**Kick-off: crop-spraying drone, 10 litres**

A farm-machinery rental firm wants a battery-powered multirotor drone for spraying rice and vegetable plots that are too wet or too small for a tractor. Its customers hire one for a day or a week, knock it about, hose it down and load it into a van. We plan 200 a year. It is a middle-priced product: cost matters, but so does a craft that is off hire for repair.

What it must do:
- Carry 10 litres (10 kg) and spray at least 2 litres a minute over a 4 m swath, from 2 m above the crop.
- Hover for 9 minutes with a full tank, on no more than 4,150 W. It runs on 44.4 V; the firm's chargers take six-cell, 22.2 V packs.
- Stay up and land if one rotor fails with the tank full.
- Weigh at most 20 kg with batteries and an empty tank, so that two people can lift it.
- Stand within a 2.5 m square mat when ready to fly. For transport it stands in a van bay 1,400 mm long, 600 wide and 1,300 high. One person makes the change without tools.
- Stand on a 15° side slope.
- Take a 30 N push from any side, at the outermost point of the spraying gear, with nothing bent.
- Work in air up to 40 °C, in pesticide mist, and be hosed down after each job with its electronics dry.
- Fill from a canister through an opening of at least 65 mm, with only a cap to remove.
- Let anyone cut the power to all rotors from outside, and see that it is cut.
- Let a customer change a propeller in the field with a hexagon key.

We assemble and test in our own hall. Between us and our regular suppliers we have machining, casting, sheet metal, welding, rubber and plastics moulding, 3D printing, finishing and electronics assembly.

# The design

## What must be lifted, and what if a rotor stops

I estimate 14.9 kg dry, so 24.9 kg with 10 litres. That estimate is unproven, so I size the rotors for 27 kg, or 265 N.

Eight rotors then hover at 265 / 8 = 33 N each. A 508 mm propeller does that at 4,350 rpm and gives 67 N at 6,200, so full thrust is 8 × 67 = 536 N, twice the weight. On a 1,400 mm motor circle the neighbours stand 536 apart, which leaves 28 between tips.

If one rotor dies, the three others of its hand carry a sixth of the weight each, 44 N. Its two neighbours carry 0.184 of it, 49 N. All stay below 67 N.

| Choice | Taken | Rejected | Why it loses |
|---|---|---|---|
| Rotors | eight, 508 mm | six, 660 mm | more disc area, but after a failure it balances only with the opposite rotor stopped, which leaves no control |
| Arm fold | up | down | rotor axes would end 487 − 373 = 114 mm below ground |
| Arm tube | 30 × 0.8 | 25 × 1 | same weight, but 5,440 mm⁴ against 7,830 |
| Nozzles | on a boom, out to 1,080 | under the rotors | they would reach only 647 to each side |
| Boom tube | 16 × 0.8 | 12 × 0.8 | 362 MPa under the 30 N push; 6061-T6 yields near 275 |
| Batteries | on the deck, under a dome | between tank and frame | 76 mm packs would raise the frame and lengthen the legs |

## Motor and pod

Hover needs about 1.0 N m per rotor; the motor is rated at 1.2 and peaks at 2.1. Shaft power is 1.0 × 456 rad/s = 456 W. Eight rotors at 88 % efficiency draw 4.15 kW. A propeller sits directly on each outrunner, with no gearing. Two 698 bearings carry the 8 mm shaft, and the lower one takes the lift.

Each speed controller sits in its pod. Eight of them in the sealed centre body would heat it, and three phase wires would have to run down each arm. The pod's lower half is finned and lies in the rotor's wash. With the upper half it clamps the arm tube.

The blades swing on 20 mm bushes, so a knock turns them before it breaks them.

## Arms that lock with one pin

The knuckle turns on a 6 mm pin in the arm root, 487 mm from the rotor. A spring plunger 26 mm from that pin locks it, open or folded. At full thrust it carries 67 × 487 / 26 = 1,255 N, which is 45 MPa in shear on its 5.97 mm pin and 70 MPa on the root's 3 mm wall. The tube sees 67 × 440 / 522 mm³ = 56 MPa at the socket's mouth.

The lock hole is 6.15 mm, so that the pin drops in by itself. With the play in the plunger's body, half of which lies above the pin's middle position, the arm can rise from its stop by 0.12 / 26, or 0.3°.

## Frame and dome

Two 2.5 mm plates stand 40 apart, with the arm roots as spacers. An arm's moment becomes a pair of forces in the plates: 67 × 554 / 42.5 = 873 N. The power board and flight controller sit between the plates, behind sealed walls. The packs lie on a tray above, and a canopy with two thumb screws gives access.

The legs splay by 13.5°, which puts the skids 163 mm from the middle. With the centre of mass taken as high as the arms, 360 mm, the craft tips at 24°. Upright legs, at 85 mm, would tip at 13°.

## A tank that fills from behind

The tank's roof is 4.5 mm under the frame, so a filler there would be out of reach. It stands behind the body instead, on a duct, with a 76 mm opening. A ridge along the duct lets air out of the roof.

## A boom that folds with its brace on

Each boom half turns on an upright bolt 161 mm from the middle, and the brace's upper end turns on the same line. The boom therefore swings back without being undone. The brace foot is at 691 mm. Under 30 N down at the last nozzle, the tip would sink about 83 mm without the brace and 15 mm with it.

At the outermost point, 1,111 mm out, a 30 N push fore or aft gives 30 × 891 / 138 mm³ = 193 MPa in the tube.

## Making 200 a year

| Pieces | Material | Process, and what it asks |
|---|---|---|
| Frame plates, tray, controller plate | phenolic laminate | routed flat, no tooling; insulates under live boards |
| Bay walls; hub plates | aluminium 5052; 6061 | laser cut, flat |
| Roots, knuckles, pod halves, yokes, hubs, brackets, forks, saddles, brace ends, lamp housing | aluminium 6061 | milled; inside corners to suit cutters |
| Arms, legs, rails, crossbars, skids, boom, braces, bolt sleeves; antenna mast | aluminium 6061 tube; bar | sawn, drilled |
| Stator carriers, spacers, blade bushes | aluminium 6061 | turned |
| Motor bells | aluminium 7075 | turned, then milled |
| Motor shafts | stainless 420 | turned, hardened, ground |
| Blades (3,200 a year), tube tees (2,400) | PA6-GF30 | injection moulded; these numbers pay for moulds |
| Boom clamps (1,600) | aluminium 6063 | extruded section, cut off |
| Tank | HDPE | rotation moulded; even 3 mm wall, round edges |
| Filler neck, outlet nipple | HDPE | turned, spin welded |
| Outlet cap | acetal | turned, fluted |
| Canopy, body shell | ASA | vacuum formed with 4° draft, trimmed |
| Bungs, pads; gasket; lens | foam; silicone; acrylic | laser cut |
| Skid pads | EPDM | cut from tube |
| Boards | FR4 | etched, soldered |

Bought: stators and magnet rings, bearings, speed controllers, packs, flight controller, radio, pump, flow meter, nozzles, hoses, filler cap, strainers, seals, plungers, plugs and screws.

## Leads and liquid

Two six-cell, 22.2 V packs in series feed the power board with 44.4 V. Their cell count suits the firm's chargers; whether those take QS8-S plugs is to be asked. An arming plug in the right wall closes the link between them. Each arm carries two power cores and a signal lead, under the hinge pin and slack in the tube. The main leads lie in pairs, and the compass stands on a 135 mm mast, where their field is weaker.

Liquid runs from a strainer in the outlet through a 12 mm hose and flow meter to the pump, then by 8 mm hoses to six 0.4 L/min tips.

## Building and repairing it

The board stack goes on the bottom plate first, then roots, yokes, walls and top plate. The tank is screwed into its cradle, which slides onto one leg; the other three are pushed up through it. Skids, booms, arms, pods, tray, shell, packs and canopy follow, then the propellers. The arming plug goes in last.

A propeller comes off with two M4 screws. Changing an arm is slower: canopy, packs, shell and tray must come off to reach its plug.

## Against the brief

- **10 litres:** the tank holds an estimated 10.5; to be measured.
- **2 L/min:** six tips pass 2.4 at 3 bar. The pump gives 5 L/min only with an open outlet; its flow at 3 bar is to be tested.
- **4 m swath:** to be tested in the rotors' wash.
- **9 minutes, 4,150 W:** 0.15 h × 4,150 W = 623 Wh, from 710 Wh, which leaves 12 % for landing. At 27 kg the rotors alone take the 4,150 W and the pump adds up to 60, so the limit holds only if the craft comes out lighter; to be tested.
- **One rotor out:** thrust suffices, but 49 N needs about 1.5 N m, above the motor's rating, so it must land soon. Control is to be tested.
- **20 kg:** 14.9 kg estimated; to be weighed.
- **2.5 m mat:** met, 2,222 mm over the end valves.
- **Van bay:** met, 1,193 × 474 × 1,114 mm with the blades along the arms, in a bay of 1,400 × 600 × 1,300.
- **Folding without tools, by one person:** met; ten hand plungers.
- **15° slope:** met ready to fly, 24°; folded, with the arms up, to be tested.
- **30 N push:** the tube holds at 193 MPa, against 275. The boom's lock carries 30 × 950 / 20 = 1,425 N, or 51 MPa in shear on its hardened pin. Pushed upward, the brace carries up to 271 N and buckles near 312. Brace and clamp grip are to be tested.
- **40 °C air:** missed. I estimate the controllers 20 K above the air, which is to be tested, and the battery leads near 120 °C on 200 °C insulation. Those would burn a hand that changes the packs, so they need more copper; how much is to be worked out for a safe touch, and which plugs take it, and it adds weight. How hot the packs themselves get under the closed canopy must be worked out too, and compared with their maker's limit.
- **Mist and hosing:** missed with the arming plug pulled: its socket then stands open to the jet, so it needs a cap, which isn't in the model yet. The rest is to be tested; two weep holes drain the bay.
- **Filling:** met, 76 mm against 65, with one cap to remove.
- **Power cut from outside:** missed while the rotors turn; at rest, the pulled plug cuts it and shows it. Turning rotors must first be stopped by radio, which not everyone holds. A stop button on each boom end, 1,080 mm out where the blades reach 647 + 254 = 901, must make the flight controller stop all rotors, so that the plug can be pulled; that it ignores a knock in flight is to be tested. Still to be worked out are the way of its lead past the boom's fold into the sealed bay, and how one presses it, 168 mm above the ground, with the head clear of the blades.
- **Propeller change:** met, with a 3 mm hexagon key. The two screws have a dry nylon patch, which locks at once; threadlocker would take hours to cure fully. The patch wears with use, so a new pair is packed with each spare propeller.
- **Middle price:** not costed; parts and assembly must be added up before release.

Safe opening of the outlet is missed. It has no shut-off valve, so the pump must empty the tank before the cap is opened. With a clogged strainer it can't, and pesticide would run over the hands: the strainer must move into the 12 mm hose, behind a shut-off valve, and room for both has to be found there: the hose's straight run is only 101 mm.

Two more weak spots stay open. The arms shift slightly in their locks at take-off; how fast this wears the lock holes is to be tested. The compass still sees some field from the main leads, so their pairing and the mast's height must stay. Thicker leads lie farther apart and strengthen that field, so the compass is to be tested with them.

The model that follows doesn't have the thicker leads, the stop buttons, the valve and the moved strainer, or the arming socket's cap yet. The first three changes keep someone from being hurt, and the cap keeps the socket dry, so it can't be released until all four are in.

design.py (build123d, millimetres) builds the pieces and their assembly, and ends with product, the parts list, where each made piece names the folder of its shop programs. Its other words: bodies: what moves as one, the first standing still; joins: how the copies of a body hold; joints: a tree, each at 0 in the pose drawn; stops: copies that meet at the end of a range; cables: drawn only; order: each copy with the way it comes from, and how far; show: about six seconds of the product at work; carries: the load of its use; yearly: how many are made in a year; spec: the ratings, loads, sizes and flows of such a product; drives: what moves each axis; tools: tool points with their payload; balances: it walks, flies, swims or balances. Part 1 of 3:

FILE: design.py
"""Crop-spraying octocopter: 10 litre tank, arms that fold upward, braced boom with six nozzles. The nose is -y."""
import math

from build123d import *


def sin(angle): return math.sin(math.radians(angle))
def cos(angle): return math.cos(math.radians(angle))
def tan(angle): return math.tan(math.radians(angle))


CLEAR = {3: 3.4, 4: 4.5, 5: 5.5, 6: 6.6}  # clearance holes
PITCH = {3: 0.5, 4: 0.7, 5: 0.8, 6: 1.0}
CLINCH = {3: (4.2, 6.3, 1.5), 4: (5.4, 7.9, 2), 5: (6.4, 8.7, 2)}  # press nuts: shank, body, height
SLIP, PILOT_PLAY = 0.2, 0.1  # play of a tube in a bonded or bolted socket, and of a turned pilot

# Layout
ARMS, MOTOR_R, Z_ARM = 8, 700, 360
AZIMUTHS = [(k + 0.5) * 360 / ARMS for k in range(ARMS)]
ARM_D, ARM_WALL = 30, 0.8

# Centre frame
PLATE, FRAME_H = 2.5, 40
Z_FLOOR, Z_ROOF = Z_ARM - FRAME_H / 2, Z_ARM + FRAME_H / 2
Z_BELLY, Z_DECK = Z_FLOOR - PLATE, Z_ROOF + PLATE
PLATE_R, PLATE_TIP, PLATE_CORNER = 173, 24, 3
DECK_EAR, NOSE_EAR = (80, 181), (60, 192)  # width and reach of the ears for canopy and lamp
HATCH, HATCH_CORNER = (172, 176), 15  # opening in the top plate that the power board lifts out through
WALL_R, WALL_T, WALL_L, WALL_PORT = 154, 1.2, 94, 10
TAB_AT, TAB, TAB_SLOT = 25, (10, 2), (12, 1.5)  # tabs of the side walls
TRAY, TRAY_T, TRAY_CORNER = (180, 222), 3, 20
TRAY_SCREWS = [(x, y) for x in (-75, 75) for y in (-102, 102)]
POSTS = [(x, y) for x in (-42, 42) for y in (-28, 28)]  # screws through the stack of boards
LOW_SPACER, HIGH_SPACER, BOARD_T, BOARD_R = 5, 12, 1.6, 70
SHELF, SHELF_T, SHELF_PAD = (96, 68), 1.5, 2
Z_BOARD = Z_FLOOR + LOW_SPACER
Z_SHELF = Z_BOARD + BOARD_T + HIGH_SPACER
CONTROLLER, MODULE, MODULE_X = (72, 48, 15), (30, 40, 12), 100
XT60, XT60_PLUG, QS8 = (16, 15.5, 8.2), 16, (28, 35, 16)
XT60_PIN, XT60_PITCH, XT60_R = 2.7, 7.2, 55.5  # solder pins of the XT60PW sockets
VOLTS, PACK_LEAD, LEAD_HOLE, OUTLET_X = 44.4, 47, 4.4, 56  # battery leads and fused outlets on the power board
INLET_Y, INLET = 58, (20, 40)  # openings in the tray, which the battery sockets pass on their leads
ARMING_SCREW, ARMING_L, ARMING_NOSE, ARMING_FLANGE = 23, 20, 7, (56, 22, 5)  # socket of the arming plug in the right wall
BEAD, DRAIN_Y = 2.5, 105  # sealant round each side wall, and weep holes in the floor
PACK, PACK_X, PACK_PAD = (63, 190, 76), 48.5, (56, 150, 3)  # six-cell 16 Ah packs
STRAP_Y, STRAP_W, STRAP_T, STRAP_SLOT = 45, 20, 1.5, (20.8, 3)
Z_TRAY = Z_DECK + TRAY_T
Z_PACK = Z_TRAY + PACK_PAD[2]
PLUG_PAD = 3  # each pack carries its plug on top, where a hand reaches it
Z_LEAD = Z_PACK + PACK[2] + PLUG_PAD + QS8[2] / 2
LEAD_PITCH = 6.4  # the main leads lie in pairs, to keep their field off the compass
MAST_D, MAST_H, MAST_THREAD = 8, 135, 10
AERIAL_X, PORT_HOLE = 110, 6.5  # the aerials stand inside the dome

# Dome
DOME_R, DOME_RISE, DOME_DRAFT, SKIN, DOME_FOOT = 155, 9.5, 4, 1.4, 3
SHELL_R = DOME_R - SKIN - 1
SHELL_LIP, SHELL_SCREW_R, SHELL_LOBE, SHELL_NOOK, SHELL_SCREWS = 156.5, 161, 6, 6.5, (0, 45, 135, 180, 225, 315)
WINDOW, WINDOW_CORNER = (186, 208), 20  # way in for the batteries
CANOPY_FOOT, CANOPY_FLARE, THUMB_Y = 39, 37, 169  # half width at the foot, and the lean of its edges
DECK_SEAL, WINDOW_SEAL = (300, 306, 6), (0.5, 4.5, 1.5)  # foam strips inside the shell's foot and round its window: from, to, height

# Index plungers, which lock arms and booms both open and folded
PLUNGER_D, PLUNGER_PITCH, PLUNGER_THREAD, PLUNGER_H, PLUNGER_PIN, STROKE = 10, 1, 5.5, 12, 5.97, 5  # M10 x 1 with a 6 mm pin
LOCK_HOLE = 6.03
ARM_LOCK_HOLE = 6.15  # wide enough for the pin to drop in by itself when the arm rests on its stop

# Folding joint; x = 0 where root and knuckle meet
FOLD_R, FOLD = 220, 90  # the arm folds upward
ROOT_L, ROOT_W, ROOT_SCREWS, ROOT_WAIST, WAIST_H, ROOT_BROW = 98, 30, (-92, -57), (-86, -64), 29, 8
ROOT_BORE, NOSE_BORE, NOSE_L, BORE_CORNER = (26, 25), (24, 36), 51, 6.2  # cable way under the screws, and in the nose
PIN_X, PIN_Z, PIN_D, PIN_L, PIN_PLAY, PIN_FIT, LOCK_ARM = -7, 13, 6, 40, 0.03, 0.02, 26
CHEEK_T, CHEEK_PLAY, CHEEK_FOOT, TAIL, BASE_T, BASE_Z = 6, 0.2, -10, 8, 4, (-17, 24)
KNUCKLE_W, LOCK_X = ROOT_W + CHEEK_PLAY + 2 * CHEEK_T, PIN_X - LOCK_ARM
WAY_D, WAY_Z, WAY_EDGE = 20, 2, 1  # cable way under the pin, which an XT60 plug passes
SOCKET_D, SOCKET_END, ARM_BOLT, SLEEVE_D, SLEEVE_WALL, SLEEVE_HOLE = 33.5, 40, 28, 6, 0.8, 6.1
ARM_LEADS, BUNG_T, BUNG_GRIP, BUNG_SLIT = ((4, 3.6), (0, 2), (-4, 3.6)), 8, 1, 0.3  # place and size of plus, signal and minus, and their foam bung
LEAD_IN = 0.5

# Motor pod; the origin is where rotor axis and arm axis cross
POD_D, POD_H, POD_WALL, POD_CEILING, POD_GAP = 68, 18, 1.5, 14.5, 0.2
NECK_END, NECK_W, NECK_CORE, NECK_SIDE, TUBE_END = -62, 48, 32, 8.6, -30
CLAMP_SCREWS, MOUNT_EAR, COVER_EAR = [(x, y) for x in (-55, -41) for y in (-20, 20)], 7, 5
COVER_FLOOR, COVER_ROUND, FIN_H, FIN_PITCH, FIN_GAP, FIN_GAPS, FIN_START, DRAIN_D = 11.5, 5, 5, 8, 6, 9, -23, 3
ESC_SCREW, ESC_D, ESC_H, ESC_FLAT = 3 * FIN_PITCH, 59, 11, -20
PHASE_X, PHASE_HOLE, PHASE_LEAD = 26, 8, 5
KEY_X, KEY_HOLE = -48, 4.1  # a screw keys the pod level on its tube
NECK_TOP = NECK_CORE - 2 * (POD_H - NECK_SIDE)
ARM_L = MOTOR_R + TUBE_END - FOLD_R - BASE_T

# Motor
BEARING_D, BEARING_W, SHAFT_D = 19, 6, 8  # sealed 698
CARRIER_D, CARRIER_BORE, CARRIER_Z, CARRIER_SEAT = 24, 17, (15.5, 44), 27
FOOT_D, FOOT_T, FOOT_SCREW_R = 39, 5, 16  # four M3 on a 32 circle
STATOR_D, STATOR_Z, STATOR_H, SLOTS, POLES, AIR_GAP = 62, 28, 15, 24, 28, 0.4
CAN_BORE, CAN_Z = 65.4, (24.5, 47)
BELL_ROOM, BELL_CEILING, BELL_TOP, BELL_NOSE, BELL_BOSS, BELL_EDGE = 62, 48, 51, 11, 30, 1.5
VENTS, VENT_R, VENT_D = 8, 23, 12  # cooling holes of the bell
SPACER = (8.2, 11, CARRIER_Z[1] - CARRIER_Z[0] - 2 * BEARING_W)  # between the inner rings
HEAD_D, HEAD_H, GROOVE_D, GROOVE_W, SHAFT_END = 10, 2.5, 7, 0.95, 12.5

# Propeller
PROP_D, PROP_PITCH, PIVOT_R, PIVOT_BORE = 508, 190, 37, 5.1  # 20 x 7.5 inches: 33 N at 4,350 rpm, 67 N at 6,200
Z_HUB, HUB_W, HUB_T, HUB_GAP, HUB_PLATE_T, HUB_SCREW = 58, 26, 3.5, 5.4, 2.5, 10
EYE_R, EYE_T, EYE_BORE, EYE_NECK, EYE_PLAY, EDGE = 22, 4.5, 20.2, 18, 0.4, 0.8  # the eye bears twice the blade's pull of 1.8 kN
BUSH_D, WAVE, WAVE_FREE = 20, (20.3, 26, 0.3), 1.5  # the blade's bush and the wave washer round it
HUB_BLOCK = PIVOT_R - EYE_R - EYE_PLAY
Z_BLADE = Z_HUB + HUB_T + EYE_T / 2
Z_HUB_TOP = Z_HUB + HUB_T + HUB_GAP + HUB_PLATE_T
BLADE_ROWS = [(78, 48, 4.4), (100, 56, 4.2), (130, 54, 3.8), (160, 48, 3.3), (190, 41, 2.8), (220, 33, 2.3), (242, 25, 1.8), (PROP_D / 2, 14, 1.3)]  # radius, chord, thickness

# Landing gear
LEG_D, LEG_WALL, LEG_X, LEG_Y, SPLAY, LEG_TOP, LEG_BOLT = 20, 1, 85, 135, 13.5, 3, 14
YOKE, YOKE_END, YOKE_SCREWS, YOKE_NOTCH = 25, 13.5, (-33, -21, 21, 33), (41, 70, 3.5)
YOKE_POCKETS = [(-72, -37.5, 5.5), (-35.5, -16.5, 12), (16.5, 35.5, 12), (37.5, 72, 5.5)]  # from, to, roof
YOKE_SKIN, YOKE_SLIT, YOKE_ARCH = 2, 1.5, (29, 4.5)  # the arch, with its width and roof, spans the tank's air duct
Z_RAIL, CROSSBAR_Y, TANK_SCREW_X = 168, 75, 70
SADDLE, SADDLE_L = 25, 16  # seats of the tank on the crossbars
CLIP_X, CLIP_W, CLIP_WALL, CLIP_DROP = 84, 8, 1.5, 16  # clips of the feed hoses
SKID_L, PAD_D, PAD_BORE, PAD_L = 480, 28, 19.4, 80
TEE_D, TEE_L, TEE_BRANCH, TEE_PAD = 25, 36, 36, (9, 13.5)
RAIL_AT, SKID_AT = (Z_BELLY - Z_RAIL) / cos(SPLAY), (Z_BELLY - PAD_D / 2) / cos(SPLAY)  # along the leg
RAIL_X = LEG_X + RAIL_AT * sin(SPLAY)
BUTT = LEG_D / 2 + 1.5  # a tube in a tee's branch ends this far from the other's axis

# Tank
TANK_X, TANK_Y, TANK_CHAMFER, TANK_Z, TANK_ROUND, TANK_NOOK, TANK_WALL = 145, 157, 211, (186, 333), 10, 1.5, 3
TANK_BROW, TANK_SIDE_BROW = (291, 81), (318, 127)  # height where the top starts to lean in, and half width where it ends
SUMP_R, SUMP_TIP, SUMP_Z, OUTLET_D, OUTLET_PITCH, OUTLET_Z, OUTLET_BORE = 70, 19, 149, 30, 2, 128, 20
FILLER_Y, FILLER_D, FILLER_PITCH, FILLER_TOP, BOWL_D, DUCT_W, DUCT_Z = 234, 86, 3, 354, 116, 76, (273, 308)  # filler behind the tank
RIDGE_W, RIDGE_TOP, RIDGE_ROUND = 22, 332, 8  # air duct from the tank's roof to the filler
BOWL_Z, FILLER_HOLE, FILLER_BORE, OUTLET_HOLE, FLANGE, THREAD_L = (DUCT_Z[0], TANK_Z[1]), 80, 76, 24, (3, 2), 14  # spin-welded fittings
CAP_D, CAP_H, CAP_TIP, CAP_L, GASKET = 42, 12, 20, 24, 1.6
FLUTES, FLUTE_D, FLUTE_DEPTH = 8, 8, 2.5  # grip of the outlet cap
G14, G14_PITCH, G14_DEPTH, CAP_BORE = 13.16, 1.337, 10, 11.8  # G1/4 port
INSERTS = {6: (22, TANK_Z[0] - Z_RAIL - SADDLE / 2, 14), 4: (14, 3, 9)}  # spin-weld inserts: flange, its height, body
PUMP_Z, PUMP_SCREWS = 232, [(x, z) for x in (-5, 42) for z in (-27, 27)]
PUMP_Y, PUMP_PORT_X, PUMP_PORT_Z, PUMP_IN, PUMP_OUT, PUMP_AXIS = TANK_Y + INSERTS[4][1], -42, -36, 12, 40, 27
Z_ELBOW, METER_L, METER_GAP, PUSH_IN = 86, 48, 5, 12

# Boom
BOOM_D, BOOM_WALL, BOOM_PIVOT, BOOM_FOLD, NOZZLE_PITCH, NOZZLES = 16, 0.8, 161, 90, 360, 3
FORK, FORK_L, FORK_SLOT, FORK_SOCKET, COLLAR_D = 20, 59, 28, 31, 26  # fold of the boom
LEAF_T, LEAF_R, LEAF_PLAY, BOOM_LOCK = 8, 27, 0.1, 20
CLAMP_L, CLAMP_WALL, CLAMP_EAR, CLAMP_SLIT, CLAMP_SCREW, CLAMP_BOSS = 18, 2, (19, 3, 5), 1.5, 14.5, (11, 18)
BOOM_END = NOZZLES * NOZZLE_PITCH + CLAMP_L / 2 + 3
BOOM_L = BOOM_END - BOOM_PIVOT - FORK_SOCKET
BRACE_D, BRACE_WALL, BRACE_ANGLE, BRACE_DROP, BRACE_SOCKET = 8, 1, 15, 4, (14, 34)
BRACE_END_W, BRACE_END_H, BRACE_EYE_T, BRACE_EYE_L = 14, 12, 5, 9
BOOM_BORE, BRACE_BORE, BRACE_WASHER = 6.1, 6.2, 1.6
Z_BRACE = Z_BELLY - BRACE_WASHER
BRACE_SPAN = (Z_BRACE - Z_RAIL - CLAMP_BOSS[1] - 2 * BRACE_DROP) / tan(BRACE_ANGLE)
BRACE_L = BRACE_SPAN / cos(BRACE_ANGLE) - 2 * BRACE_SOCKET[0]
PORT_Z, PORT_X, VALVE_Z, NOZZLE_L = -11, 21, -42, 58
ORIFICE, SCREEN_D, SCREEN_L, SCREEN_FLANGE = 0.66, 7, 10, (11, 1)
HOSE, MAIN_HOSE, SAG, SLIGHT_SAG = (8, 5), (12, 8), 52, 12

# Head lamp
LAMP, LAMP_ROOM, LAMP_CORNER, LENS_T, LENS_SCREW = (60, 20, 24), (44, 12, 19), 3, 2, 26
LAMP_SCREWS, LAMP_SCREW_Y, LAMP_WAY, LAMP_WAY_X, LAMP_WAY_Y, LAMP_BOARD = (-16, 16), 16, 5, 15, 7, (42, 17)
LAMP_GASKET, LENS_GAP = 1, 0.8
LAMP_Y = -NOSE_EAR[1]

UP = (Align.CENTER, Align.CENTER, Align.MIN)
DOWN = (Align.CENTER, Align.CENTER, Align.MAX)


def outline(*points):
    """A face from its corners, whichever way they run."""
    turning = sum(a[0] * b[1] - b[0] * a[1] for a, b in zip(points, points[1:] + points[:1]))
    return Polygon(*(points if turning > 0 else points[::-1]), align=None, mode=Mode.PRIVATE)


def turned(points, axis=Axis.Z):
    """A solid of revolution from (radius, position along the axis) corners."""
    corners = [(r, 0, h) if axis == Axis.Z else (h, 0, r) for r, h in points]
    return Solid.revolve(Face(Wire.make_polygon(corners)), 360, axis)


def rod(d, start, end):
    start, end = Vector(start), Vector(end)
    return Solid.make_cylinder(d / 2, (end - start).length, Plane(start, z_dir=end - start))


def polar(r, angle):
    return r * cos(angle), r * sin(angle)


def around(r, angles):
    return [polar(r, a) for a in angles]


# ---------------------------------------------------------------- centre frame

def frame_outline(ears):
    """Sixteen sides, a short one over each arm root, with ears at nose and tail."""
    with BuildSketch(mode=Mode.PRIVATE) as plan:
        add(outline(*[(PLATE_R * cos(a) - t * sin(a), PLATE_R * sin(a) + t * cos(a)) for a in AZIMUTHS for t in (-PLATE_TIP, PLATE_TIP)]))
        for (width, reach), side in ears:
            with Locations((0, side * reach / 2)):
                Rectangle(width, reach)
        fillet(plan.vertices(), PLATE_CORNER)
    return plan.sketch


WALLS = [Rot(0, 0, k * 360 / ARMS) * Pos(WALL_R, 0, 0) for k in range(ARMS)]
TAB_PLACES = [w * Pos(0, y, 0) * Rot(0, 0, 90) for w in WALLS for y in (-TAB_AT, TAB_AT)]
ROOT_HOLES = [polar(FOLD_R + x, a) for a in AZIMUTHS for x in ROOT_SCREWS]
YOKE_HOLES = [(x, y) for y in (-LEG_Y, LEG_Y) for x in YOKE_SCREWS]
LAMP_HOLES = [(x, LAMP_Y + LAMP_SCREW_Y) for x in LAMP_SCREWS]
AERIAL_HOLES = [(s * AERIAL_X, 0) for s in (1, -1)]
BRACE_HOLES = [(s * BOOM_PIVOT, 0) for s in (1, -1)]
THUMB_HOLES = [(0, -THUMB_Y), (0, THUMB_Y)]
SHELL_HOLES = around(SHELL_SCREW_R, SHELL_SCREWS)
DRAIN_HOLES = [(0, -DRAIN_Y), (0, DRAIN_Y)]
ARMING_HOLES = [(-ARMING_SCREW, 0), (ARMING_SCREW, 0)]
BOTTOM_HOLES = {CLEAR[5]: ROOT_HOLES, CLEAR[4]: YOKE_HOLES, CLEAR[3]: POSTS + LAMP_HOLES + DRAIN_HOLES, CLEAR[6]: BRACE_HOLES, LAMP_WAY: [(LAMP_WAY_X, LAMP_Y + LAMP_WAY_Y)]}
TOP_HOLES = {CLEAR[5]: ROOT_HOLES, CLEAR[6]: AERIAL_HOLES, CLINCH[3][0]: SHELL_HOLES, CLINCH[4][0]: TRAY_SCREWS, CLINCH[5][0]: THUMB_HOLES}
TRAY_HOLES = {CLEAR[4]: TRAY_SCREWS + [(0, 0)], PORT_HOLE: [(0, -22)]}


def holes(sizes):
    """Round holes for the sketch that is being drawn: {diameter: places}."""
    return [Pos(x, y) * Face(Wire.make_circle(d / 2)) for d, places in sizes.items() for x, y in places]


def make_bottom_plate():
    with BuildPart() as plate:
        with BuildSketch():
            add(frame_outline([(NOSE_EAR, -1)]))
            add(holes(BOTTOM_HOLES), mode=Mode.SUBTRACT)
            with Locations(*TAB_PLACES):
                SlotOverall(*TAB_SLOT, mode=Mode.SUBTRACT)
        extrude(amount=PLATE)
    return plate.part


def make_top_plate():
    with BuildPart() as plate:
        with BuildSketch():
            add(frame_outline([(DECK_EAR, -1), (DECK_EAR, 1)]))
            add(holes(TOP_HOLES), mode=Mode.SUBTRACT)
            RectangleRounded(HATCH[0], HATCH[1], HATCH_CORNER, mode=Mode.SUBTRACT)
            with Locations(*TAB_PLACES):
                SlotOverall(*TAB_SLOT, mode=Mode.SUBTRACT)
        extrude(amount=PLATE)
    return plate.part


def make_battery_tray():
    with BuildPart() as tray:
        with BuildSketch():
            RectangleRounded(*TRAY, TRAY_CORNER)
            add(holes(TRAY_HOLES), mode=Mode.SUBTRACT)
            with Locations(*[(s * PACK_X + e * (PACK[0] + STRAP_T) / 2, y) for s in (1, -1) for e in (1, -1) for y in (-STRAP_Y, STRAP_Y)]):
                SlotOverall(*STRAP_SLOT, rotation=90, mode=Mode.SUBTRACT)
            with Locations((0, INLET_Y), (0, -INLET_Y)):
                RectangleRounded(*INLET, 4, mode=Mode.SUBTRACT)
        extrude(amount=TRAY_T)
    return tray.part


def make_controller_plate():
    with BuildPart() as plate:
        with BuildSketch():
            RectangleRounded(*SHELF, 6)
            add(holes({CLEAR[3]: POSTS}), mode=Mode.SUBTRACT)
        extrude(amount=SHELF_T)
    return plate.part


def make_side_wall(port=False, arming=False):
    with BuildPart() as wall:
        with BuildSketch():
            Rectangle(WALL_L, FRAME_H - 0.4)
            with Locations((-TAB_AT, 0), (TAB_AT, 0)):
                Rectangle(TAB[0], FRAME_H + 2 * TAB[1])
            if port:
                Circle(WALL_PORT / 2, mode=Mode.SUBTRACT)
            if arming:
                RectangleRounded(QS8[1] + 0.8, QS8[2] + 0.8, 0.5, mode=Mode.SUBTRACT)
                add(holes({CLEAR[3]: ARMING_HOLES}), mode=Mode.SUBTRACT)
        extrude(amount=WALL_T)
    return wall.part


def make_port_wall():
    return make_side_wall(port=True)


def make_arming_wall():
    return make_side_wall(arming=True)


def make_wall_seal():
    """A bead inside a side wall, along both plates and both arm roots; x = 0 is the wall's middle."""
    near, far = [(x, (WALL_R + x) * tan(AZIMUTHS[0]) - ROOT_W / 2 / cos(AZIMUTHS[0])) for x in (-WALL_T / 2, -WALL_T / 2 - BEAD)]
    with BuildPart() as bead:
        with BuildSketch():
            add(outline(near, far, (far[0], -far[1]), (near[0], -near[1])))
        extrude(amount=FRAME_H / 2, both=True)
        Box(4 * BEAD, 2 * (far[1] - BEAD), FRAME_H - 2 * BEAD, mode=Mode.SUBTRACT)
    return bead.part


def make_battery_pad():
    with BuildPart() as pad:
        with BuildSketch():
            RectangleRounded(PACK_PAD[0], PACK_PAD[1], 6)
        extrude(amount=PACK_PAD[2])
    return pad.part


def make_antenna_mast():
    with BuildPart() as mast:
        Cylinder(MAST_D / 2, MAST_H, align=UP)
        add([rod(4, (0, 0, z), (0, 0, z + way * MAST_THREAD)) for z, way in ((0, 1), (MAST_H, -1))], mode=Mode.SUBTRACT)
    return mast.part


def make_power_board():
    with BuildPart() as board:
        with BuildSketch():
            RegularPolygon(BOARD_R, ARMS, major_radius=False)
            add(holes({3.2: POSTS}), mode=Mode.SUBTRACT)
            with Locations((0, PACK_LEAD), (0, -PACK_LEAD)):
                Circle(LEAD_HOLE / 2, mode=Mode.SUBTRACT)
            with PolarLocations(XT60_R, ARMS, AZIMUTHS[0]):
                with GridLocations(0, XT60_PITCH, 1, 2):
                    Circle(XT60_PIN / 2, mode=Mode.SUBTRACT)
        extrude(amount=BOARD_T)
    return board.part


# ---------------------------------------------------------------- dome

def dome(radius, foot, base, centre, reach=270):
    """A ball on a drafted skirt that runs out, over a fillet, into a flat flange at the height base."""
    rim = radius / cos(DOME_DRAFT) + (centre - base) * tan(DOME_DRAFT)
    run = foot * tan(45 - DOME_DRAFT / 2)
    with BuildPart(mode=Mode.PRIVATE) as form:
        with BuildSketch(Plane.XZ):
            with BuildLine():
                waist = (radius * cos(DOME_DRAFT), centre + radius * sin(DOME_DRAFT))
                heel = (rim - run * sin(DOME_DRAFT), base + run * cos(DOME_DRAFT))
                RadiusArc((0, centre + radius), waist, radius)
                Line(waist, heel)
                RadiusArc(heel, (rim + run, base), -foot)
                Polyline((rim + run, base), (reach, base), (reach, -10), (0, -10), (0, centre + radius))
            make_face()
        revolve(axis=Axis.Z)
    return form.part


SHELL_FORM = (SHELL_R - SKIN, DOME_FOOT, 0, DOME_RISE)
CANOPY_FORM = (DOME_R - SKIN, DOME_FOOT, 0, DOME_RISE - SKIN)


def dome_skin(radius, foot, base, centre):
    return dome(radius + SKIN, foot - SKIN, base + SKIN, centre, 260) - dome(radius, foot, base, centre)


def shell_outline():
    with BuildSketch(mode=Mode.PRIVATE) as plan:
        Circle(SHELL_LIP)
        for angle in SHELL_SCREWS:
            with Locations(Rot(0, 0, angle) * Pos(SHELL_SCREW_R + SHELL_LOBE - 15, 0)):
                SlotOverall(30, 2 * SHELL_LOBE)
        RectangleRounded(DECK_EAR[0], 2 * DECK_EAR[1], PLATE_CORNER)
        offset(amount=SHELL_NOOK)
        offset(amount=-SHELL_NOOK)
    return plan.sketch


def make_body_shell():
    with BuildPart() as shell:
        add(dome_skin(*SHELL_FORM))
        with BuildSketch():
            add(shell_outline())
            RectangleRounded(*WINDOW, WINDOW_CORNER, mode=Mode.SUBTRACT)
            add(holes({CLEAR[3]: SHELL_HOLES, CLEAR[5]: THUMB_HOLES}), mode=Mode.SUBTRACT)
        extrude(amount=2 * DOME_R, mode=Mode.INTERSECT)
    return shell.part


def make_canopy():
    """The lid of the battery bay. It laps over the shell, so that spray runs off."""
    top = CANOPY_FOOT + 2 * DOME_R * tan(CANOPY_FLARE)
    with BuildPart() as canopy:
        add(dome_skin(*CANOPY_FORM))
        with BuildSketch(Plane.XZ):
            add(outline((-CANOPY_FOOT, 0), (CANOPY_FOOT, 0), (top, 2 * DOME_R), (-top, 2 * DOME_R)))
        extrude(amount=DECK_EAR[1], both=True, mode=Mode.INTERSECT)
        with Locations(*THUMB_HOLES):
            Cylinder(CLEAR[5] / 2, 10, mode=Mode.SUBTRACT)
    return canopy.part


def make_window_seal():
    """Stuck on the shell round its window; the canopy squeezes it by a third."""
    inner, outer, height = WINDOW_SEAL
    with BuildPart() as seal:
        Sphere(SHELL_R + height)
        Sphere(SHELL_R, mode=Mode.SUBTRACT)
        with BuildSketch():
            RectangleRounded(WINDOW[0] + 2 * outer, WINDOW[1] + 2 * outer, WINDOW_CORNER + outer)
            RectangleRounded(WINDOW[0] + 2 * inner, WINDOW[1] + 2 * inner, WINDOW_CORNER + inner, mode=Mode.SUBTRACT)
        extrude(amount=DOME_R, mode=Mode.INTERSECT)
    return seal.part


# ---------------------------------------------------------------- folding arm

LOCK_HOLES = [(PIN_X - LOCK_ARM * cos(a), PIN_Z - LOCK_ARM * sin(a)) for a in (0, FOLD)]


def make_arm_root():
    """The knuckle rests on its end when the arm is open, and on its top when the arm stands."""
    with BuildPart() as root:
        with BuildSketch(Plane.XZ) as side:
            Rectangle(ROOT_L, FRAME_H, align=(Align.MAX, Align.CENTER))
            fillet(side.vertices().group_by(Axis.X)[-1].sort_by(Axis.Y)[-1], ROOT_BROW)
            with Locations(*[(sum(ROOT_WAIST) / 2, s * (WAIST_H + FRAME_H) / 2) for s in (1, -1)]):
                RectangleRounded(ROOT_WAIST[1] - ROOT_WAIST[0], FRAME_H, 4.2, mode=Mode.SUBTRACT)
            add(holes({PIN_D - PIN_FIT: [(PIN_X, PIN_Z)], ARM_LOCK_HOLE: LOCK_HOLES}), mode=Mode.SUBTRACT)
        extrude(amount=ROOT_W / 2, both=True)
        with BuildSketch(Plane.YZ):
            RectangleRounded(*NOSE_BORE, BORE_CORNER)
        extrude(amount=-NOSE_L, mode=Mode.SUBTRACT)
        with BuildSketch(Plane.YZ.offset(-NOSE_L)):
            RectangleRounded(*ROOT_BORE, BORE_CORNER)
        extrude(amount=NOSE_L - ROOT_L, mode=Mode.SUBTRACT)
        add([rod(5, (x, 0, -FRAME_H), (x, 0, FRAME_H)) for x in ROOT_SCREWS], mode=Mode.SUBTRACT)
    return root.part


def knuckle_side():
    """Base and cheek, whose tail carries the plunger."""
    tail = LOCK_X - TAIL
    with BuildSketch(mode=Mode.PRIVATE) as side:
        add(outline((BASE_T, BASE_Z[0]), (BASE_T, BASE_Z[1]), (tail, PIN_Z + TAIL), (tail, PIN_Z - TAIL), (0, CHEEK_FOOT), (0, BASE_Z[0])))
        fillet(side.vertices().group_by(Axis.X)[0] + side.vertices().sort_by_distance((0, CHEEK_FOOT, 0))[:1], BORE_CORNER)
    return side.sketch


def make_arm_knuckle():
    """Both tails are tapped, so that the plunger goes on whichever side is clear of filler, lamp and arming plug."""
    bore, way = (ARM_D + SLIP) / 2, WAY_D / 2
    with BuildPart() as knuckle:
        with BuildSketch(Plane.XZ):
            add(knuckle_side())
            add(holes({PIN_D + PIN_PLAY: [(PIN_X, PIN_Z)], PLUNGER_D: LOCK_HOLES[:1]}), mode=Mode.SUBTRACT)
        extrude(amount=KNUCKLE_W / 2, both=True)
        Box(ROOT_L, ROOT_W + CHEEK_PLAY, 2 * FRAME_H, align=(Align.MAX, Align.CENTER, Align.CENTER), mode=Mode.SUBTRACT)
        add(turned([(bore, BASE_T), (SOCKET_D / 2, BASE_T), (SOCKET_D / 2, SOCKET_END), (bore + LEAD_IN, SOCKET_END), (bore, SOCKET_END - LEAD_IN)], Axis.X))
        with Locations((0, 0, WAY_Z)):
            add(turned([(0, 0), (way + WAY_EDGE, 0), (way, WAY_EDGE), (way, BASE_T - WAY_EDGE), (way + WAY_EDGE, BASE_T), (0, BASE_T)], Axis.X), mode=Mode.SUBTRACT)
        add(rod(SLEEVE_HOLE, (ARM_BOLT, -ARM_D, 0), (ARM_BOLT, ARM_D, 0)), mode=Mode.SUBTRACT)
    return knuckle.part


def make_lead_bung():
    """It shuts the root round the arm's leads, which slip in through its slit."""
    with BuildPart() as bung:
        with BuildSketch():
            RectangleRounded(ROOT_BORE[0] + 2 * BUNG_GRIP, ROOT_BORE[1] + 2 * BUNG_GRIP, BORE_CORNER + BUNG_GRIP)
            add([hole for y, d in ARM_LEADS for hole in holes({d: [(y, WAY_Z)]})], mode=Mode.SUBTRACT)
            with Locations((ARM_LEADS[-1][0], WAY_Z)):
                Rectangle(ROOT_W, BUNG_SLIT, align=(Align.MIN, Align.CENTER), mode=Mode.SUBTRACT)
        extrude(amount=BUNG_T)
    return bung.part


def tube(d, wall, start, end, cross_holes=()):
    """A tube along z. Cross holes: (height, angle round the tube, diameter)."""
    with BuildPart() as piece:
        with BuildSketch(Plane.XY.offset(start)):
            Circle(d / 2)
            Circle(d / 2 - wall, mode=Mode.SUBTRACT)
        extrude(amount=end - start)
        for z, angle, size in cross_holes:
            add(rod(size, (*polar(d, angle), z), (*polar(-d, angle), z)), mode=Mode.SUBTRACT)
    return piece.part


ARM_TUBE = (ARM_D, ARM_WALL, 0, ARM_L, [(ARM_BOLT - BASE_T, 90, SLEEVE_HOLE), (ARM_L + KEY_X - TUBE_END, 0, KEY_HOLE)])
BOLT_SLEEVE = (SLEEVE_D, SLEEVE_WALL, -SOCKET_D / 2, SOCKET_D / 2, [])  # keeps the arm's leads off the thread of its bolt
LEG = (LEG_D, LEG_WALL, BUTT - SKID_AT, -LEG_TOP, [(-LEG_BOLT, 90, CLEAR[4]), (-RAIL_AT, 0, CLEAR[4])])
RAIL = (LEG_D, LEG_WALL, BUTT - LEG_Y, LEG_Y - BUTT, [(y, 90, CLEAR[4]) for y in (-CROSSBAR_Y, 0, CROSSBAR_Y)])
CROSSBAR = (LEG_D, LEG_WALL, BUTT - RAIL_X, RAIL_X - BUTT, [(x, 0, CLEAR[6]) for x in (-TANK_SCREW_X, TANK_SCREW_X)])
SKID = (LEG_D, LEG_WALL, -SKID_L / 2, SKID_L / 2, [(y, 0, CLEAR[4]) for y in (-LEG_Y, LEG_Y)])
SKID_PAD = (PAD_D, (PAD_D - PAD_BORE) / 2, 0, PAD_L, [])
BOOM_TUBE = (BOOM_D, BOOM_WALL, 0, BOOM_L, [])
BRACE = (BRACE_D, BRACE_WALL, 0, BRACE_L, [])


def make_arm_tube(): return tube(*ARM_TUBE)
def make_bolt_sleeve(): return tube(*BOLT_SLEEVE)
def make_leg(): return tube(*LEG)
def make_side_rail(): return tube(*RAIL)
def make_crossbar(): return tube(*CROSSBAR)
def make_skid(): return tube(*SKID)
def make_skid_pad(): return tube(*SKID_PAD)
def make_boom_tube(): return tube(*BOOM_TUBE)
def make_brace(): return tube(*BRACE)


# ---------------------------------------------------------------- motor pod

FOOT_HOLES = around(FOOT_SCREW_R, (45, 135, 225, 315))
ESC_HOLES = [(0, -ESC_SCREW), (0, ESC_SCREW)]
FIN_ROWS = [(k - (FIN_GAPS - 1) / 2) * FIN_PITCH for k in range(FIN_GAPS)]
FIN_SLOTS = [(FIN_START if abs(y) <= NECK_CORE / 2 else -POD_D / 2, y) for y in FIN_ROWS]  # where each gap between the fins starts
VENT_HOLES = around(VENT_R, [(k + 0.5) * 360 / VENTS for k in range(VENTS)])
HUB_HOLES = [(-HUB_SCREW, 0), (HUB_SCREW, 0)]
PIVOT_HOLES = [(-PIVOT_R, 0), (PIVOT_R, 0)]


def pod_outline(width, corner=0):
    with BuildSketch(mode=Mode.PRIVATE) as plan:
        Circle(POD_D / 2)
        Rectangle(-NECK_END, width, align=(Align.MAX, Align.CENTER))
        fillet(plan.vertices().filter_by_position(Axis.X, -POD_D / 2, -1), 8)
        if corner:
            fillet(plan.vertices().group_by(Axis.X)[0], corner)
    return plan.sketch


def pod_half(ear, room, rounding=0):
    """A bowl with one half of the tube's clamp, its parting down."""
    with BuildPart(mode=Mode.PRIVATE) as half:
        with BuildSketch(Plane.XY.offset(POD_GAP)):
            add(pod_outline(NECK_CORE))
        extrude(amount=POD_H - POD_GAP)
        if rounding:
            fillet(half.edges().group_by(Axis.Z)[-1].sort_by(Axis.X)[1:], rounding)
        with BuildSketch(Plane.XY.offset(POD_GAP)):
            add(pod_outline(NECK_W, 3))
        extrude(amount=ear)
        with BuildSketch(Plane.YZ.offset(NECK_END)):
            for s in (1, -1):
                add(outline((s * NECK_CORE / 2, NECK_SIDE), (s * NECK_W / 2, NECK_SIDE), (s * NECK_W / 2, POD_H), (s * NECK_TOP / 2, POD_H)))
        extrude(amount=-NECK_END - POD_D / 2, mode=Mode.SUBTRACT)
        Cylinder(POD_D / 2 - POD_WALL, room, align=UP, mode=Mode.SUBTRACT)
        add(rod(ARM_D, (NECK_END, 0, 0), (TUBE_END, 0, 0)), mode=Mode.SUBTRACT)
        add(rod(ARM_D - 2 * ARM_WALL, (TUBE_END, 0, 0), (TUBE_END + 2, 0, 0)), mode=Mode.SUBTRACT)
    return half.part


def make_motor_mount():
    with BuildPart() as mount:
        add(pod_half(MOUNT_EAR, POD_CEILING))
        with BuildSketch():
            add(holes({CARRIER_D + PILOT_PLAY: [(0, 0)], CLEAR[3]: FOOT_HOLES, PHASE_HOLE: [(PHASE_X, 0)], 4: CLAMP_SCREWS + [(KEY_X, 0)]}))
        extrude(amount=POD_H, mode=Mode.SUBTRACT)
    return mount.part


def make_pod_cover():
    """Fins up. It is the lower half of the clamp, and the heat sink of the speed controller that lies on its floor."""
    with BuildPart() as cover:
        add(pod_half(COVER_EAR, COVER_FLOOR, COVER_ROUND))
        with BuildSketch(Plane.XY.offset(POD_H)):
            with Locations(*[(x - FIN_GAP / 2, y) for x, y in FIN_SLOTS]):
                SlotOverall(2 * POD_D, FIN_GAP, align=(Align.MIN, Align.CENTER))
        extrude(amount=-FIN_H, mode=Mode.SUBTRACT)
        with BuildSketch():
            add(holes({CLEAR[4]: CLAMP_SCREWS, CLEAR[3]: ESC_HOLES, DRAIN_D: [(FIN_START, 0)]}))
        extrude(amount=POD_H, mode=Mode.SUBTRACT)
    return cover.part


SEAT_D, BEARING_SEAT = CARRIER_D - 0.04, BEARING_D + 0.02  # stator and outer rings are bonded
JOURNAL_D, BELL_SEAT_D = SHAFT_D + 0.005, SHAFT_D + 0.03  # ground: k5 in the bearings, and a press fit in the bell
CARRIER_PROFILE = [(CARRIER_D / 2 - 0.3, CARRIER_Z[0]), (CARRIER_D / 2, CARRIER_Z[0] + 0.3), (CARRIER_D / 2, POD_H), (FOOT_D / 2, POD_H), (FOOT_D / 2, POD_H + FOOT_T),
                   (CARRIER_SEAT / 2, POD_H + FOOT_T), (CARRIER_SEAT / 2, STATOR_Z), (SEAT_D / 2, STATOR_Z), (SEAT_D / 2, CARRIER_Z[1] - LEAD_IN), (SEAT_D / 2 - LEAD_IN, CARRIER_Z[1])]
BEARING_Z = (CARRIER_Z[0], CARRIER_Z[1] - BEARING_W)


def make_stator_carrier():
    low, high, r = *CARRIER_Z, BEARING_SEAT / 2
    with BuildPart() as carrier:
        add(turned([*CARRIER_PROFILE, (r + 0.3, high), (r, high - 0.3), (r, high - BEARING_W), (CARRIER_BORE / 2, high - BEARING_W),
                    (CARRIER_BORE / 2, low + BEARING_W), (r, low + BEARING_W), (r, low + 0.3), (r + 0.3, low)]))
        with BuildSketch(Plane.XY.offset(POD_H)):
            add(holes({3: FOOT_HOLES}))
        extrude(amount=FOOT_T, mode=Mode.SUBTRACT)
    return carrier.part


def make_bearing_spacer():
    """It backs the upper inner ring while the shaft is pressed in, so that no force passes the balls."""
    return ring(*SPACER)


GROOVE_TOP = CARRIER_Z[0] - 0.05
SHAFT_PROFILE = [(JOURNAL_D / 2 - 0.3, SHAFT_END), (JOURNAL_D / 2, SHAFT_END + 0.3), (JOURNAL_D / 2, GROOVE_TOP - GROOVE_W), (GROOVE_D / 2, GROOVE_TOP - GROOVE_W), (GROOVE_D / 2, GROOVE_TOP),
                 (JOURNAL_D / 2, GROOVE_TOP), (JOURNAL_D / 2, BELL_CEILING - 2), (BELL_SEAT_D / 2, BELL_CEILING - 1), (BELL_SEAT_D / 2, Z_HUB),
                 (HEAD_D / 2 - 0.025, Z_HUB), (HEAD_D / 2 - 0.025, Z_HUB + HEAD_H - LEAD_IN), (HEAD_D / 2 - 0.025 - LEAD_IN, Z_HUB + HEAD_H)]


def make_motor_shaft():
    """Its head takes the lift of the bell and centres the hub."""
    with BuildPart() as shaft:
        add(turned([(0, SHAFT_END), *SHAFT_PROFILE, (0, Z_HUB + HEAD_H)]))
    return shaft.part


BELL_SPIGOT = CAN_BORE - 0.04
BELL_PROFILE = [(BELL_SPIGOT / 2 - 0.3, CARRIER_Z[1]), (BELL_SPIGOT / 2, CARRIER_Z[1] + 0.3), (BELL_SPIGOT / 2, CAN_Z[1]), (POD_D / 2, CAN_Z[1]), (POD_D / 2, BELL_TOP - BELL_EDGE),
                (POD_D / 2 - BELL_EDGE, BELL_TOP), (BELL_BOSS / 2, BELL_TOP), (BELL_BOSS / 2, Z_HUB - LEAD_IN), (BELL_BOSS / 2 - LEAD_IN, Z_HUB)]


def make_motor_bell():
    """With its shaft and magnet ring it is balanced to grade G 6.3."""
    with BuildPart() as bell:
        add(turned([*BELL_PROFILE, (SHAFT_D / 2 + LEAD_IN, Z_HUB), (SHAFT_D / 2, Z_HUB - LEAD_IN), (SHAFT_D / 2, CARRIER_Z[1]), (BELL_NOSE / 2, CARRIER_Z[1]), (BELL_NOSE / 2, BELL_CEILING),
                    (BELL_ROOM / 2, BELL_CEILING), (BELL_ROOM / 2, CARRIER_Z[1])]))
        with BuildSketch(Plane.XY.offset(BELL_CEILING)):
            add(holes({VENT_D: VENT_HOLES, 4: HUB_HOLES}))
        extrude(amount=Z_HUB - BELL_CEILING, mode=Mode.SUBTRACT)
    return bell.part


def make_prop_hub():
    with BuildPart() as hub:
        with BuildSketch():
            SlotCenterToCenter(2 * PIVOT_R, HUB_W)
        extrude(amount=HUB_T)
        Box(2 * HUB_BLOCK, HUB_W, HUB_T + HUB_GAP, align=UP)
        with BuildSketch():
            add(holes({HEAD_D: [(0, 0)], CLEAR[4]: HUB_HOLES, PIVOT_BORE: PIVOT_HOLES}))
        extrude(amount=HUB_T + HUB_GAP, mode=Mode.SUBTRACT)
    return hub.part


def make_hub_plate():
    with BuildPart() as plate:
        with BuildSketch():
            SlotCenterToCenter(2 * PIVOT_R, HUB_W)
            add(holes({CLEAR[4]: HUB_HOLES, 5.2: PIVOT_HOLES}), mode=Mode.SUBTRACT)
        extrude(amount=HUB_PLATE_T)
    return plate.part


BUSH_PROFILE = [(BUSH_D / 2 - 0.3, 0), (BUSH_D / 2, 0.3), (BUSH_D / 2, HUB_GAP)]


def make_blade_bush():
    """The bolt clamps it solid between hub and plate. It is wide, to spread the blade's pull over the eye, and it centres the wave washer."""
    with BuildPart() as bush:
        add(turned([(PIVOT_BORE / 2, 0), *BUSH_PROFILE, (PIVOT_BORE / 2, HUB_GAP)]))
    return bush.part


FOIL = [(0, 0), (0.04, 0.5), (0.12, 0.83), (0.3, 1), (0.5, 0.88), (0.75, 0.52), (1, 0)]  # share of the chord, share of the thickness


def blade_stations(hand):
    """Each section's mean line from leading to trailing edge, as (x, y, z, thickness); x counts from the pivot."""
    stations = [[(x, hand * EYE_R * (1 - 2 * share), 0, EYE_T) for share, _ in FOIL] for x in (EYE_NECK, EYE_NECK + 5)]
    for radius, chord, thick in BLADE_ROWS:
        slope = PROP_PITCH / (2 * math.pi * radius)
        stations.append([(radius - PIVOT_R, hand * chord * (0.4 - share), chord * (slope * (0.4 - share) + 0.14 * share * (1 - share) - 0.03), EDGE + (thick - EDGE) * full) for share, full in FOIL])
    return stations


def foil_curve(station, side):
    """The back (1), mean line (0) or face (-1) of a section."""
    return Edge.make_spline([Vector(x, y, z + side * t / 2) for x, y, z, t in station], parameters=[share for share, _ in FOIL])


def make_blade(hand):
    """Blades are paired within 0.1 g, and each propeller is balanced."""
    sections = []
    for station in blade_stations(hand):
        back, face = foil_curve(station, 1), foil_curve(station, -1)
        sections.append(Face(Wire([back, Edge.make_line(back @ 1, face @ 1), face, Edge.make_line(face @ 0, back @ 0)])))
    with BuildPart() as blade:
        loft(sections, ruled=True)
        with BuildSketch():
            Circle(EYE_R)
            Rectangle(EYE_NECK, 2 * EYE_R, align=(Align.MIN, Align.CENTER))
            Circle(EYE_BORE / 2, mode=Mode.SUBTRACT)
        extrude(amount=EYE_T / 2, both=True)
    return blade.part


def make_ccw_blade(): return make_blade(1)
def make_cw_blade(): return make_blade(-1)


# ---------------------------------------------------------------- landing gear

def leg_point(along, aside=0, side=1):
    """A point in the plane of two legs, measured from the top of one; the underside of the frame is 0."""
    return side * (LEG_X + along * sin(SPLAY) + aside * cos(SPLAY)), aside * sin(SPLAY) - along * cos(SPLAY)


def make_leg_yoke():
    """Its ends are slit, so that each leg's bolt also draws the socket tight."""
    top, foot = LEG_X + YOKE_END / cos(SPLAY), LEG_X + YOKE_END / cos(SPLAY) + YOKE * tan(SPLAY)
    with BuildPart() as yoke:
        with BuildSketch(Plane.XZ) as front:
            add(outline((-top, 0), (top, 0), (foot, -YOKE), (-foot, -YOKE)))
            fillet(front.vertices(), 2)
            with Locations(*[(s * (YOKE_NOTCH[0] + YOKE_NOTCH[1]) / 2, 4.2 - YOKE_NOTCH[2]) for s in (1, -1)]):
                SlotOverall(YOKE_NOTCH[1] - YOKE_NOTCH[0] + 3, 8.4, mode=Mode.SUBTRACT)
            with Locations((0, -YOKE_ARCH[1])):
                RectangleRounded(YOKE_ARCH[0], 2 * YOKE, RIDGE_ROUND, align=(Align.CENTER, Align.MAX), mode=Mode.SUBTRACT)
        extrude(amount=YOKE / 2, both=True)
        with BuildSketch(Plane.XZ):
            for s in (1, -1):
                add(outline(*[leg_point(along, aside, s) for along, aside in ((-10, 0), (2 * YOKE, 0), (2 * YOKE, YOKE), (-10, YOKE))]))
        extrude(amount=YOKE_SLIT / 2, both=True, mode=Mode.SUBTRACT)
        with BuildSketch(Plane.XZ.offset(-YOKE / 2)):
            for left, right, roof in YOKE_POCKETS:
                with Locations((left, -roof)):
                    RectangleRounded(right - left, YOKE - roof - YOKE_SKIN, 4.2, align=(Align.MIN, Align.MAX))
        extrude(amount=YOKE - YOKE_SKIN, mode=Mode.SUBTRACT)
        for s in (1, -1):
            (x0, z0), (x1, z1), (x, z) = leg_point(-10, 0, s), leg_point(2 * YOKE, 0, s), leg_point(LEG_BOLT, 0, s)
            add([rod(LEG_D + SLIP, (x0, 0, z0), (x1, 0, z1)), rod(CLEAR[4], (x, -YOKE, z), (x, YOKE, z))], mode=Mode.SUBTRACT)
        add([rod(4, (x, 0, 0), (x, 0, -YOKE + 2 * YOKE_SKIN)) for x in YOKE_SCREWS], mode=Mode.SUBTRACT)
    return yoke.part


def tee_cores(past=0):
    """The bores of a tee, with half a degree of draft from their middle: two along z and the branch."""
    r, taper = (LEG_D + SLIP) / 2, tan(0.6)
    return [Solid.make_cone(r, r + (length + past) * taper, length + past, Plane(start, z_dir=way))
            for start, way, length in (((0, 0, 0), (0, 0, 1), TEE_L / 2), ((0, 0, 0), (0, 0, -1), TEE_L / 2), ((BUTT, 0, 0), (1, 0, 0), TEE_BRANCH - BUTT))]


def make_tube_tee():
    with BuildPart() as tee:
        Cylinder(TEE_D / 2, TEE_L)
        add(rod(TEE_D - 1, (0, 0, 0), (TEE_BRANCH, 0, 0)))
        fillet(tee.edges(Select.NEW), 1.5)
        add(rod(TEE_PAD[0], (0, -TEE_PAD[1], 0), (0, TEE_PAD[1], 0)))
        add(tee_cores(), mode=Mode.SUBTRACT)
        add(rod(CLEAR[4], (0, -TEE_D, 0), (0, TEE_D, 0)), mode=Mode.SUBTRACT)
    return tee.part


def make_tank_saddle():
    """Bonded round a crossbar; it gives the tank a flat seat, and keeps its screw from crushing the tube."""
    with BuildPart() as saddle:
        with BuildSketch(Plane.YZ):
            Rectangle(SADDLE, SADDLE)
            Circle((LEG_D + SLIP) / 2, mode=Mode.SUBTRACT)
        extrude(amount=SADDLE_L / 2, both=True)
        Cylinder(CLEAR[6] / 2, SADDLE, mode=Mode.SUBTRACT)
    return saddle.part


# ---------------------------------------------------------------- tank

def tank_form(inset):
    """The closed moulding: its outside, or with inset its room. The ridge on the duct lets the air out to the filler."""
    low, high = TANK_Z
    edge = TANK_ROUND - inset
    with BuildPart(mode=Mode.PRIVATE) as core:
        with BuildSketch(Plane.XY.offset(low)):
            a, b = TANK_CHAMFER - TANK_X, TANK_CHAMFER - TANK_Y
            add(outline((TANK_X, -a), (TANK_X, a), (b, TANK_Y), (-b, TANK_Y), (-TANK_X, a), (-TANK_X, -a), (-b, -TANK_Y), (b, -TANK_Y)))
            offset(amount=-TANK_ROUND, kind=Kind.INTERSECTION)
        extrude(amount=high - low)
        for plane, half, (brow, top) in ((Plane.YZ, TANK_Y + 0.5, TANK_BROW), (Plane.XZ, TANK_X + 0.5, TANK_SIDE_BROW)):
            with BuildSketch(plane):
                add(outline((-half, low), (half, low), (half, brow), (top, high), (-top, high), (-half, brow)))
                offset(amount=-TANK_ROUND, kind=Kind.INTERSECTION)
            extrude(amount=2 * TANK_Y, both=True, mode=Mode.INTERSECT)
    with BuildPart(mode=Mode.PRIVATE) as form:
        add(core.part.solid().offset_3d(None, edge, kind=Kind.ARC))
        flare = (SUMP_R - SUMP_TIP) / (low - SUMP_Z)
        lean = inset * math.hypot(1, flare)
        add(turned([(0, SUMP_Z + inset), (SUMP_TIP + inset * flare - lean, SUMP_Z + inset), (SUMP_R + 8 * flare - lean, low + 8), (0, low + 8)]))
        with Locations((0, FILLER_Y, BOWL_Z[0] + inset)):
            bowl = Cylinder(BOWL_D / 2 - inset, BOWL_Z[1] - BOWL_Z[0] - 2 * inset, align=UP, mode=Mode.PRIVATE)
        add(bowl.fillet(7 - inset, bowl.edges().filter_by(GeomType.CIRCLE)))
        with BuildSketch(Plane.XZ.offset(-FILLER_Y)) as duct:
            with Locations((0, sum(DUCT_Z) / 2)):
                RectangleRounded(DUCT_W - 2 * inset, DUCT_Z[1] - DUCT_Z[0] - 2 * inset, edge)
            with Locations((0, RIDGE_TOP - inset)):
                RectangleRounded(RIDGE_W - 2 * inset, RIDGE_TOP - DUCT_Z[0] - 10, RIDGE_ROUND - inset, align=(Align.CENTER, Align.MAX))
            fillet(duct.vertices().sort_by_distance((0, DUCT_Z[1], 0))[:2], TANK_NOOK + 2 + inset)
        extrude(amount=FILLER_Y - TANK_BROW[1] + TANK_ROUND)
        fillet([e for e in form.edges(Select.NEW) if e.center().Y < TANK_Y + 1], TANK_NOOK + inset)
    return form.part


TANK_INSERTS = [(x, y) for y in (-CROSSBAR_Y, CROSSBAR_Y) for x in (-TANK_SCREW_X, TANK_SCREW_X)]

def make_tank():
    with BuildPart() as tank:
        add(tank_form(0))
        add(tank_form(TANK_WALL), mode=Mode.SUBTRACT)
        add([rod(FILLER_HOLE, (0, FILLER_Y, BOWL_Z[1]), (0, FILLER_Y, BOWL_Z[1] - 5)), rod(OUTLET_HOLE, (0, 0, SUMP_Z), (0, 0, SUMP_Z + 5))], mode=Mode.SUBTRACT)
        add([rod(INSERTS[6][2], (x, y, TANK_Z[0]), (x, y, TANK_Z[0] + 5)) for x, y in TANK_INSERTS], mode=Mode.SUBTRACT)
        add([rod(INSERTS[4][2], (x, TANK_Y, PUMP_Z + z), (x, TANK_Y - 5, PUMP_Z + z)) for x, z in PUMP_SCREWS], mode=Mode.SUBTRACT)
    return tank.part


FILLER_NECK = (FILLER_D, FILLER_PITCH, FILLER_TOP - BOWL_Z[1], FILLER_HOLE, FILLER_BORE)
OUTLET_NIPPLE = (OUTLET_D, OUTLET_PITCH, SUMP_Z - OUTLET_Z, OUTLET_HOLE, OUTLET_BORE)


def fitting_profile(d, pitch, length, hole, bore):
    """From the mouth of a threaded fitting to its pilot; z = 0 is the face that is welded to the tank."""
    return [(d / 2 - 0.6 * pitch, length), (d / 2, length - 0.6 * pitch), (d / 2, FLANGE[1]), (d / 2 + FLANGE[0], FLANGE[1]), (d / 2 + FLANGE[0], 0), (hole / 2 - PILOT_PLAY, 0), (hole / 2 - PILOT_PLAY, -TANK_WALL)]


def make_fitting(d, pitch, length, hole, bore):
    with BuildPart() as fitting:
        add(turned([*fitting_profile(d, pitch, length, hole, bore), (bore / 2, -TANK_WALL), (bore / 2, length)]))
    return fitting.part


def make_filler_neck(): return make_fitting(*FILLER_NECK)
def make_outlet_nipple(): return make_fitting(*OUTLET_NIPPLE)


CAP_RELIEF = 4
FLUTE_PLACES = around((CAP_D + FLUTE_D) / 2 - FLUTE_DEPTH, [k * 360 / FLUTES for k in range(FLUTES)])
CAP_PROFILE = [(CAP_D / 2 - LEAD_IN, CAP_H + GASKET), (CAP_D / 2, CAP_H + GASKET - LEAD_IN), (CAP_D / 2, -4), (CAP_TIP / 2, -14), (CAP_TIP / 2, -CAP_L)]


def make_outlet_cap():
    """z = 0 is the seat of its gasket."""
    with BuildPart() as cap:
        add(turned([*CAP_PROFILE, (G14 / 2, -CAP_L), (G14 / 2, G14_DEPTH - CAP_L), (CAP_BORE / 2, G14_DEPTH - CAP_L), (CAP_BORE / 2, 0), (OUTLET_D / 2 + 0.25, 0), (OUTLET_D / 2 + 0.25, CAP_RELIEF),
                    (OUTLET_D / 2, CAP_RELIEF), (OUTLET_D / 2, CAP_H + GASKET)]))
        with BuildSketch():
            add(holes({FLUTE_D: FLUTE_PLACES}))
        extrude(amount=CAP_L, both=True, mode=Mode.SUBTRACT)
    return cap.part


# ---------------------------------------------------------------- boom

BRACKET_REACH = BOOM_PIVOT - RAIL_X
LEAF_HOLES = [(BRACKET_REACH + x, y) for x, y in around(BOOM_LOCK, (0, BOOM_FOLD))]


def leaf_outline():
    with BuildSketch(mode=Mode.PRIVATE) as plan:
        with Locations((BRACKET_REACH, 0)):
            Circle(LEAF_R)
        with Locations((BRACKET_REACH - FORK / 2 - LEAF_PLAY, -FORK / 2)):
            Rectangle(2 * LEAF_R, 2 * LEAF_R, align=(Align.MIN, Align.MIN), mode=Mode.INTERSECT)
    return plan.sketch


def make_boom_bracket():
    """Round the side rail; its leaf carries the boom's pivot, and the plunger's holes for open and folded."""
    with BuildPart() as bracket:
        with BuildSketch(Plane.XZ) as side:
            Circle(COLLAR_D / 2)
            Rectangle(BRACKET_REACH - FORK / 2 - LEAF_PLAY, FORK, align=(Align.MIN, Align.CENTER))
            fillet(side.vertices().filter_by_position(Axis.X, 1, COLLAR_D / 2), 6)
            Circle((LEG_D + SLIP) / 2, mode=Mode.SUBTRACT)
        extrude(amount=FORK / 2, both=True)
        with BuildSketch():
            add(leaf_outline())
            add(holes({LOCK_HOLE: LEAF_HOLES}), mode=Mode.SUBTRACT)
        extrude(amount=LEAF_T / 2, both=True)
        add([rod(d, (x, 0, -FORK), (x, 0, FORK)) for d, x in ((CLEAR[4], 0), (BOOM_BORE, BRACKET_REACH))], mode=Mode.SUBTRACT)
    return bracket.part


def make_boom_fork():
    """Both ears are tapped for the plunger, so that it serves either side. Their square corner is the stop of the open boom."""
    with BuildPart() as fork:
        with BuildSketch() as plan:
            with Locations((-FORK / 2, 0)):
                Rectangle(FORK_L + FORK / 2, FORK, align=(Align.MIN, Align.CENTER))
            fillet(plan.vertices().group_by(Axis.X)[0].sort_by(Axis.Y)[-1], FORK / 2)
            add(holes({BOOM_BORE: [(0, 0)], PLUNGER_D: [(BOOM_LOCK, 0)]}), mode=Mode.SUBTRACT)
        extrude(amount=FORK / 2, both=True)
        Box(2 * FORK_SLOT, FORK, LEAF_T + LEAF_PLAY, mode=Mode.SUBTRACT)
        add(rod(BOOM_D + SLIP, (FORK_SOCKET, 0, 0), (FORK_L, 0, 0)), mode=Mode.SUBTRACT)
    return fork.part


def brace_point(along, aside=0):
    return along * cos(BRACE_ANGLE) + aside * sin(BRACE_ANGLE), aside * cos(BRACE_ANGLE) - along * sin(BRACE_ANGLE) - BRACE_DROP


def make_brace_end():
    """z = 0 is the face that its eye bears on."""
    half = BRACE_END_H / 2
    under = -BRACE_DROP - half / cos(BRACE_ANGLE) - BRACE_EYE_L * tan(BRACE_ANGLE)
    with BuildPart() as end:
        with BuildSketch(Plane.XZ) as side:
            add(outline((-BRACE_END_W / 2, 0), ((half / cos(BRACE_ANGLE) - BRACE_DROP) / tan(BRACE_ANGLE), 0), brace_point(BRACE_SOCKET[1], half), brace_point(BRACE_SOCKET[1], -half),
                        (BRACE_EYE_L, under), (BRACE_EYE_L, -BRACE_EYE_T), (-BRACE_END_W / 2, -BRACE_EYE_T)))
            fillet(side.vertices().sort_by_distance((BRACE_EYE_L, -BRACE_EYE_T, 0))[0], 2.7)
        extrude(amount=BRACE_END_W / 2, both=True)
        with BuildSketch():
            with Locations((-BRACE_END_W / 2, 0)):
                SlotOverall(4 * BRACE_SOCKET[1], BRACE_END_W, align=(Align.MIN, Align.CENTER))
            Circle(BRACE_BORE / 2, mode=Mode.SUBTRACT)
        extrude(amount=-BRACE_SOCKET[1], mode=Mode.INTERSECT)
        (x0, z0), (x1, z1) = brace_point(BRACE_SOCKET[0]), brace_point(BRACE_SOCKET[1])
        add(rod(BRACE_D + SLIP, (x0, 0, z0), (x1, 0, z1)), mode=Mode.SUBTRACT)
    return end.part


def clamp_section():
    reach, upper, lower = CLAMP_EAR
    with BuildSketch(mode=Mode.PRIVATE) as section:
        Circle(BOOM_D / 2 + CLAMP_WALL)
        with Locations((0, -CLAMP_SLIT / 2 - lower)):
            Rectangle(reach, lower + CLAMP_SLIT + upper, align=(Align.MIN, Align.MIN))
        Rectangle(*CLAMP_BOSS, align=(Align.CENTER, Align.MAX))
        fillet([v for v in section.vertices() if abs(v.Y) > 1], 0.8)
        Circle(BOOM_D / 2, mode=Mode.SUBTRACT)
        Rectangle(2 * reach, CLAMP_SLIT, align=(Align.MIN, Align.CENTER), mode=Mode.SUBTRACT)
    return section.sketch
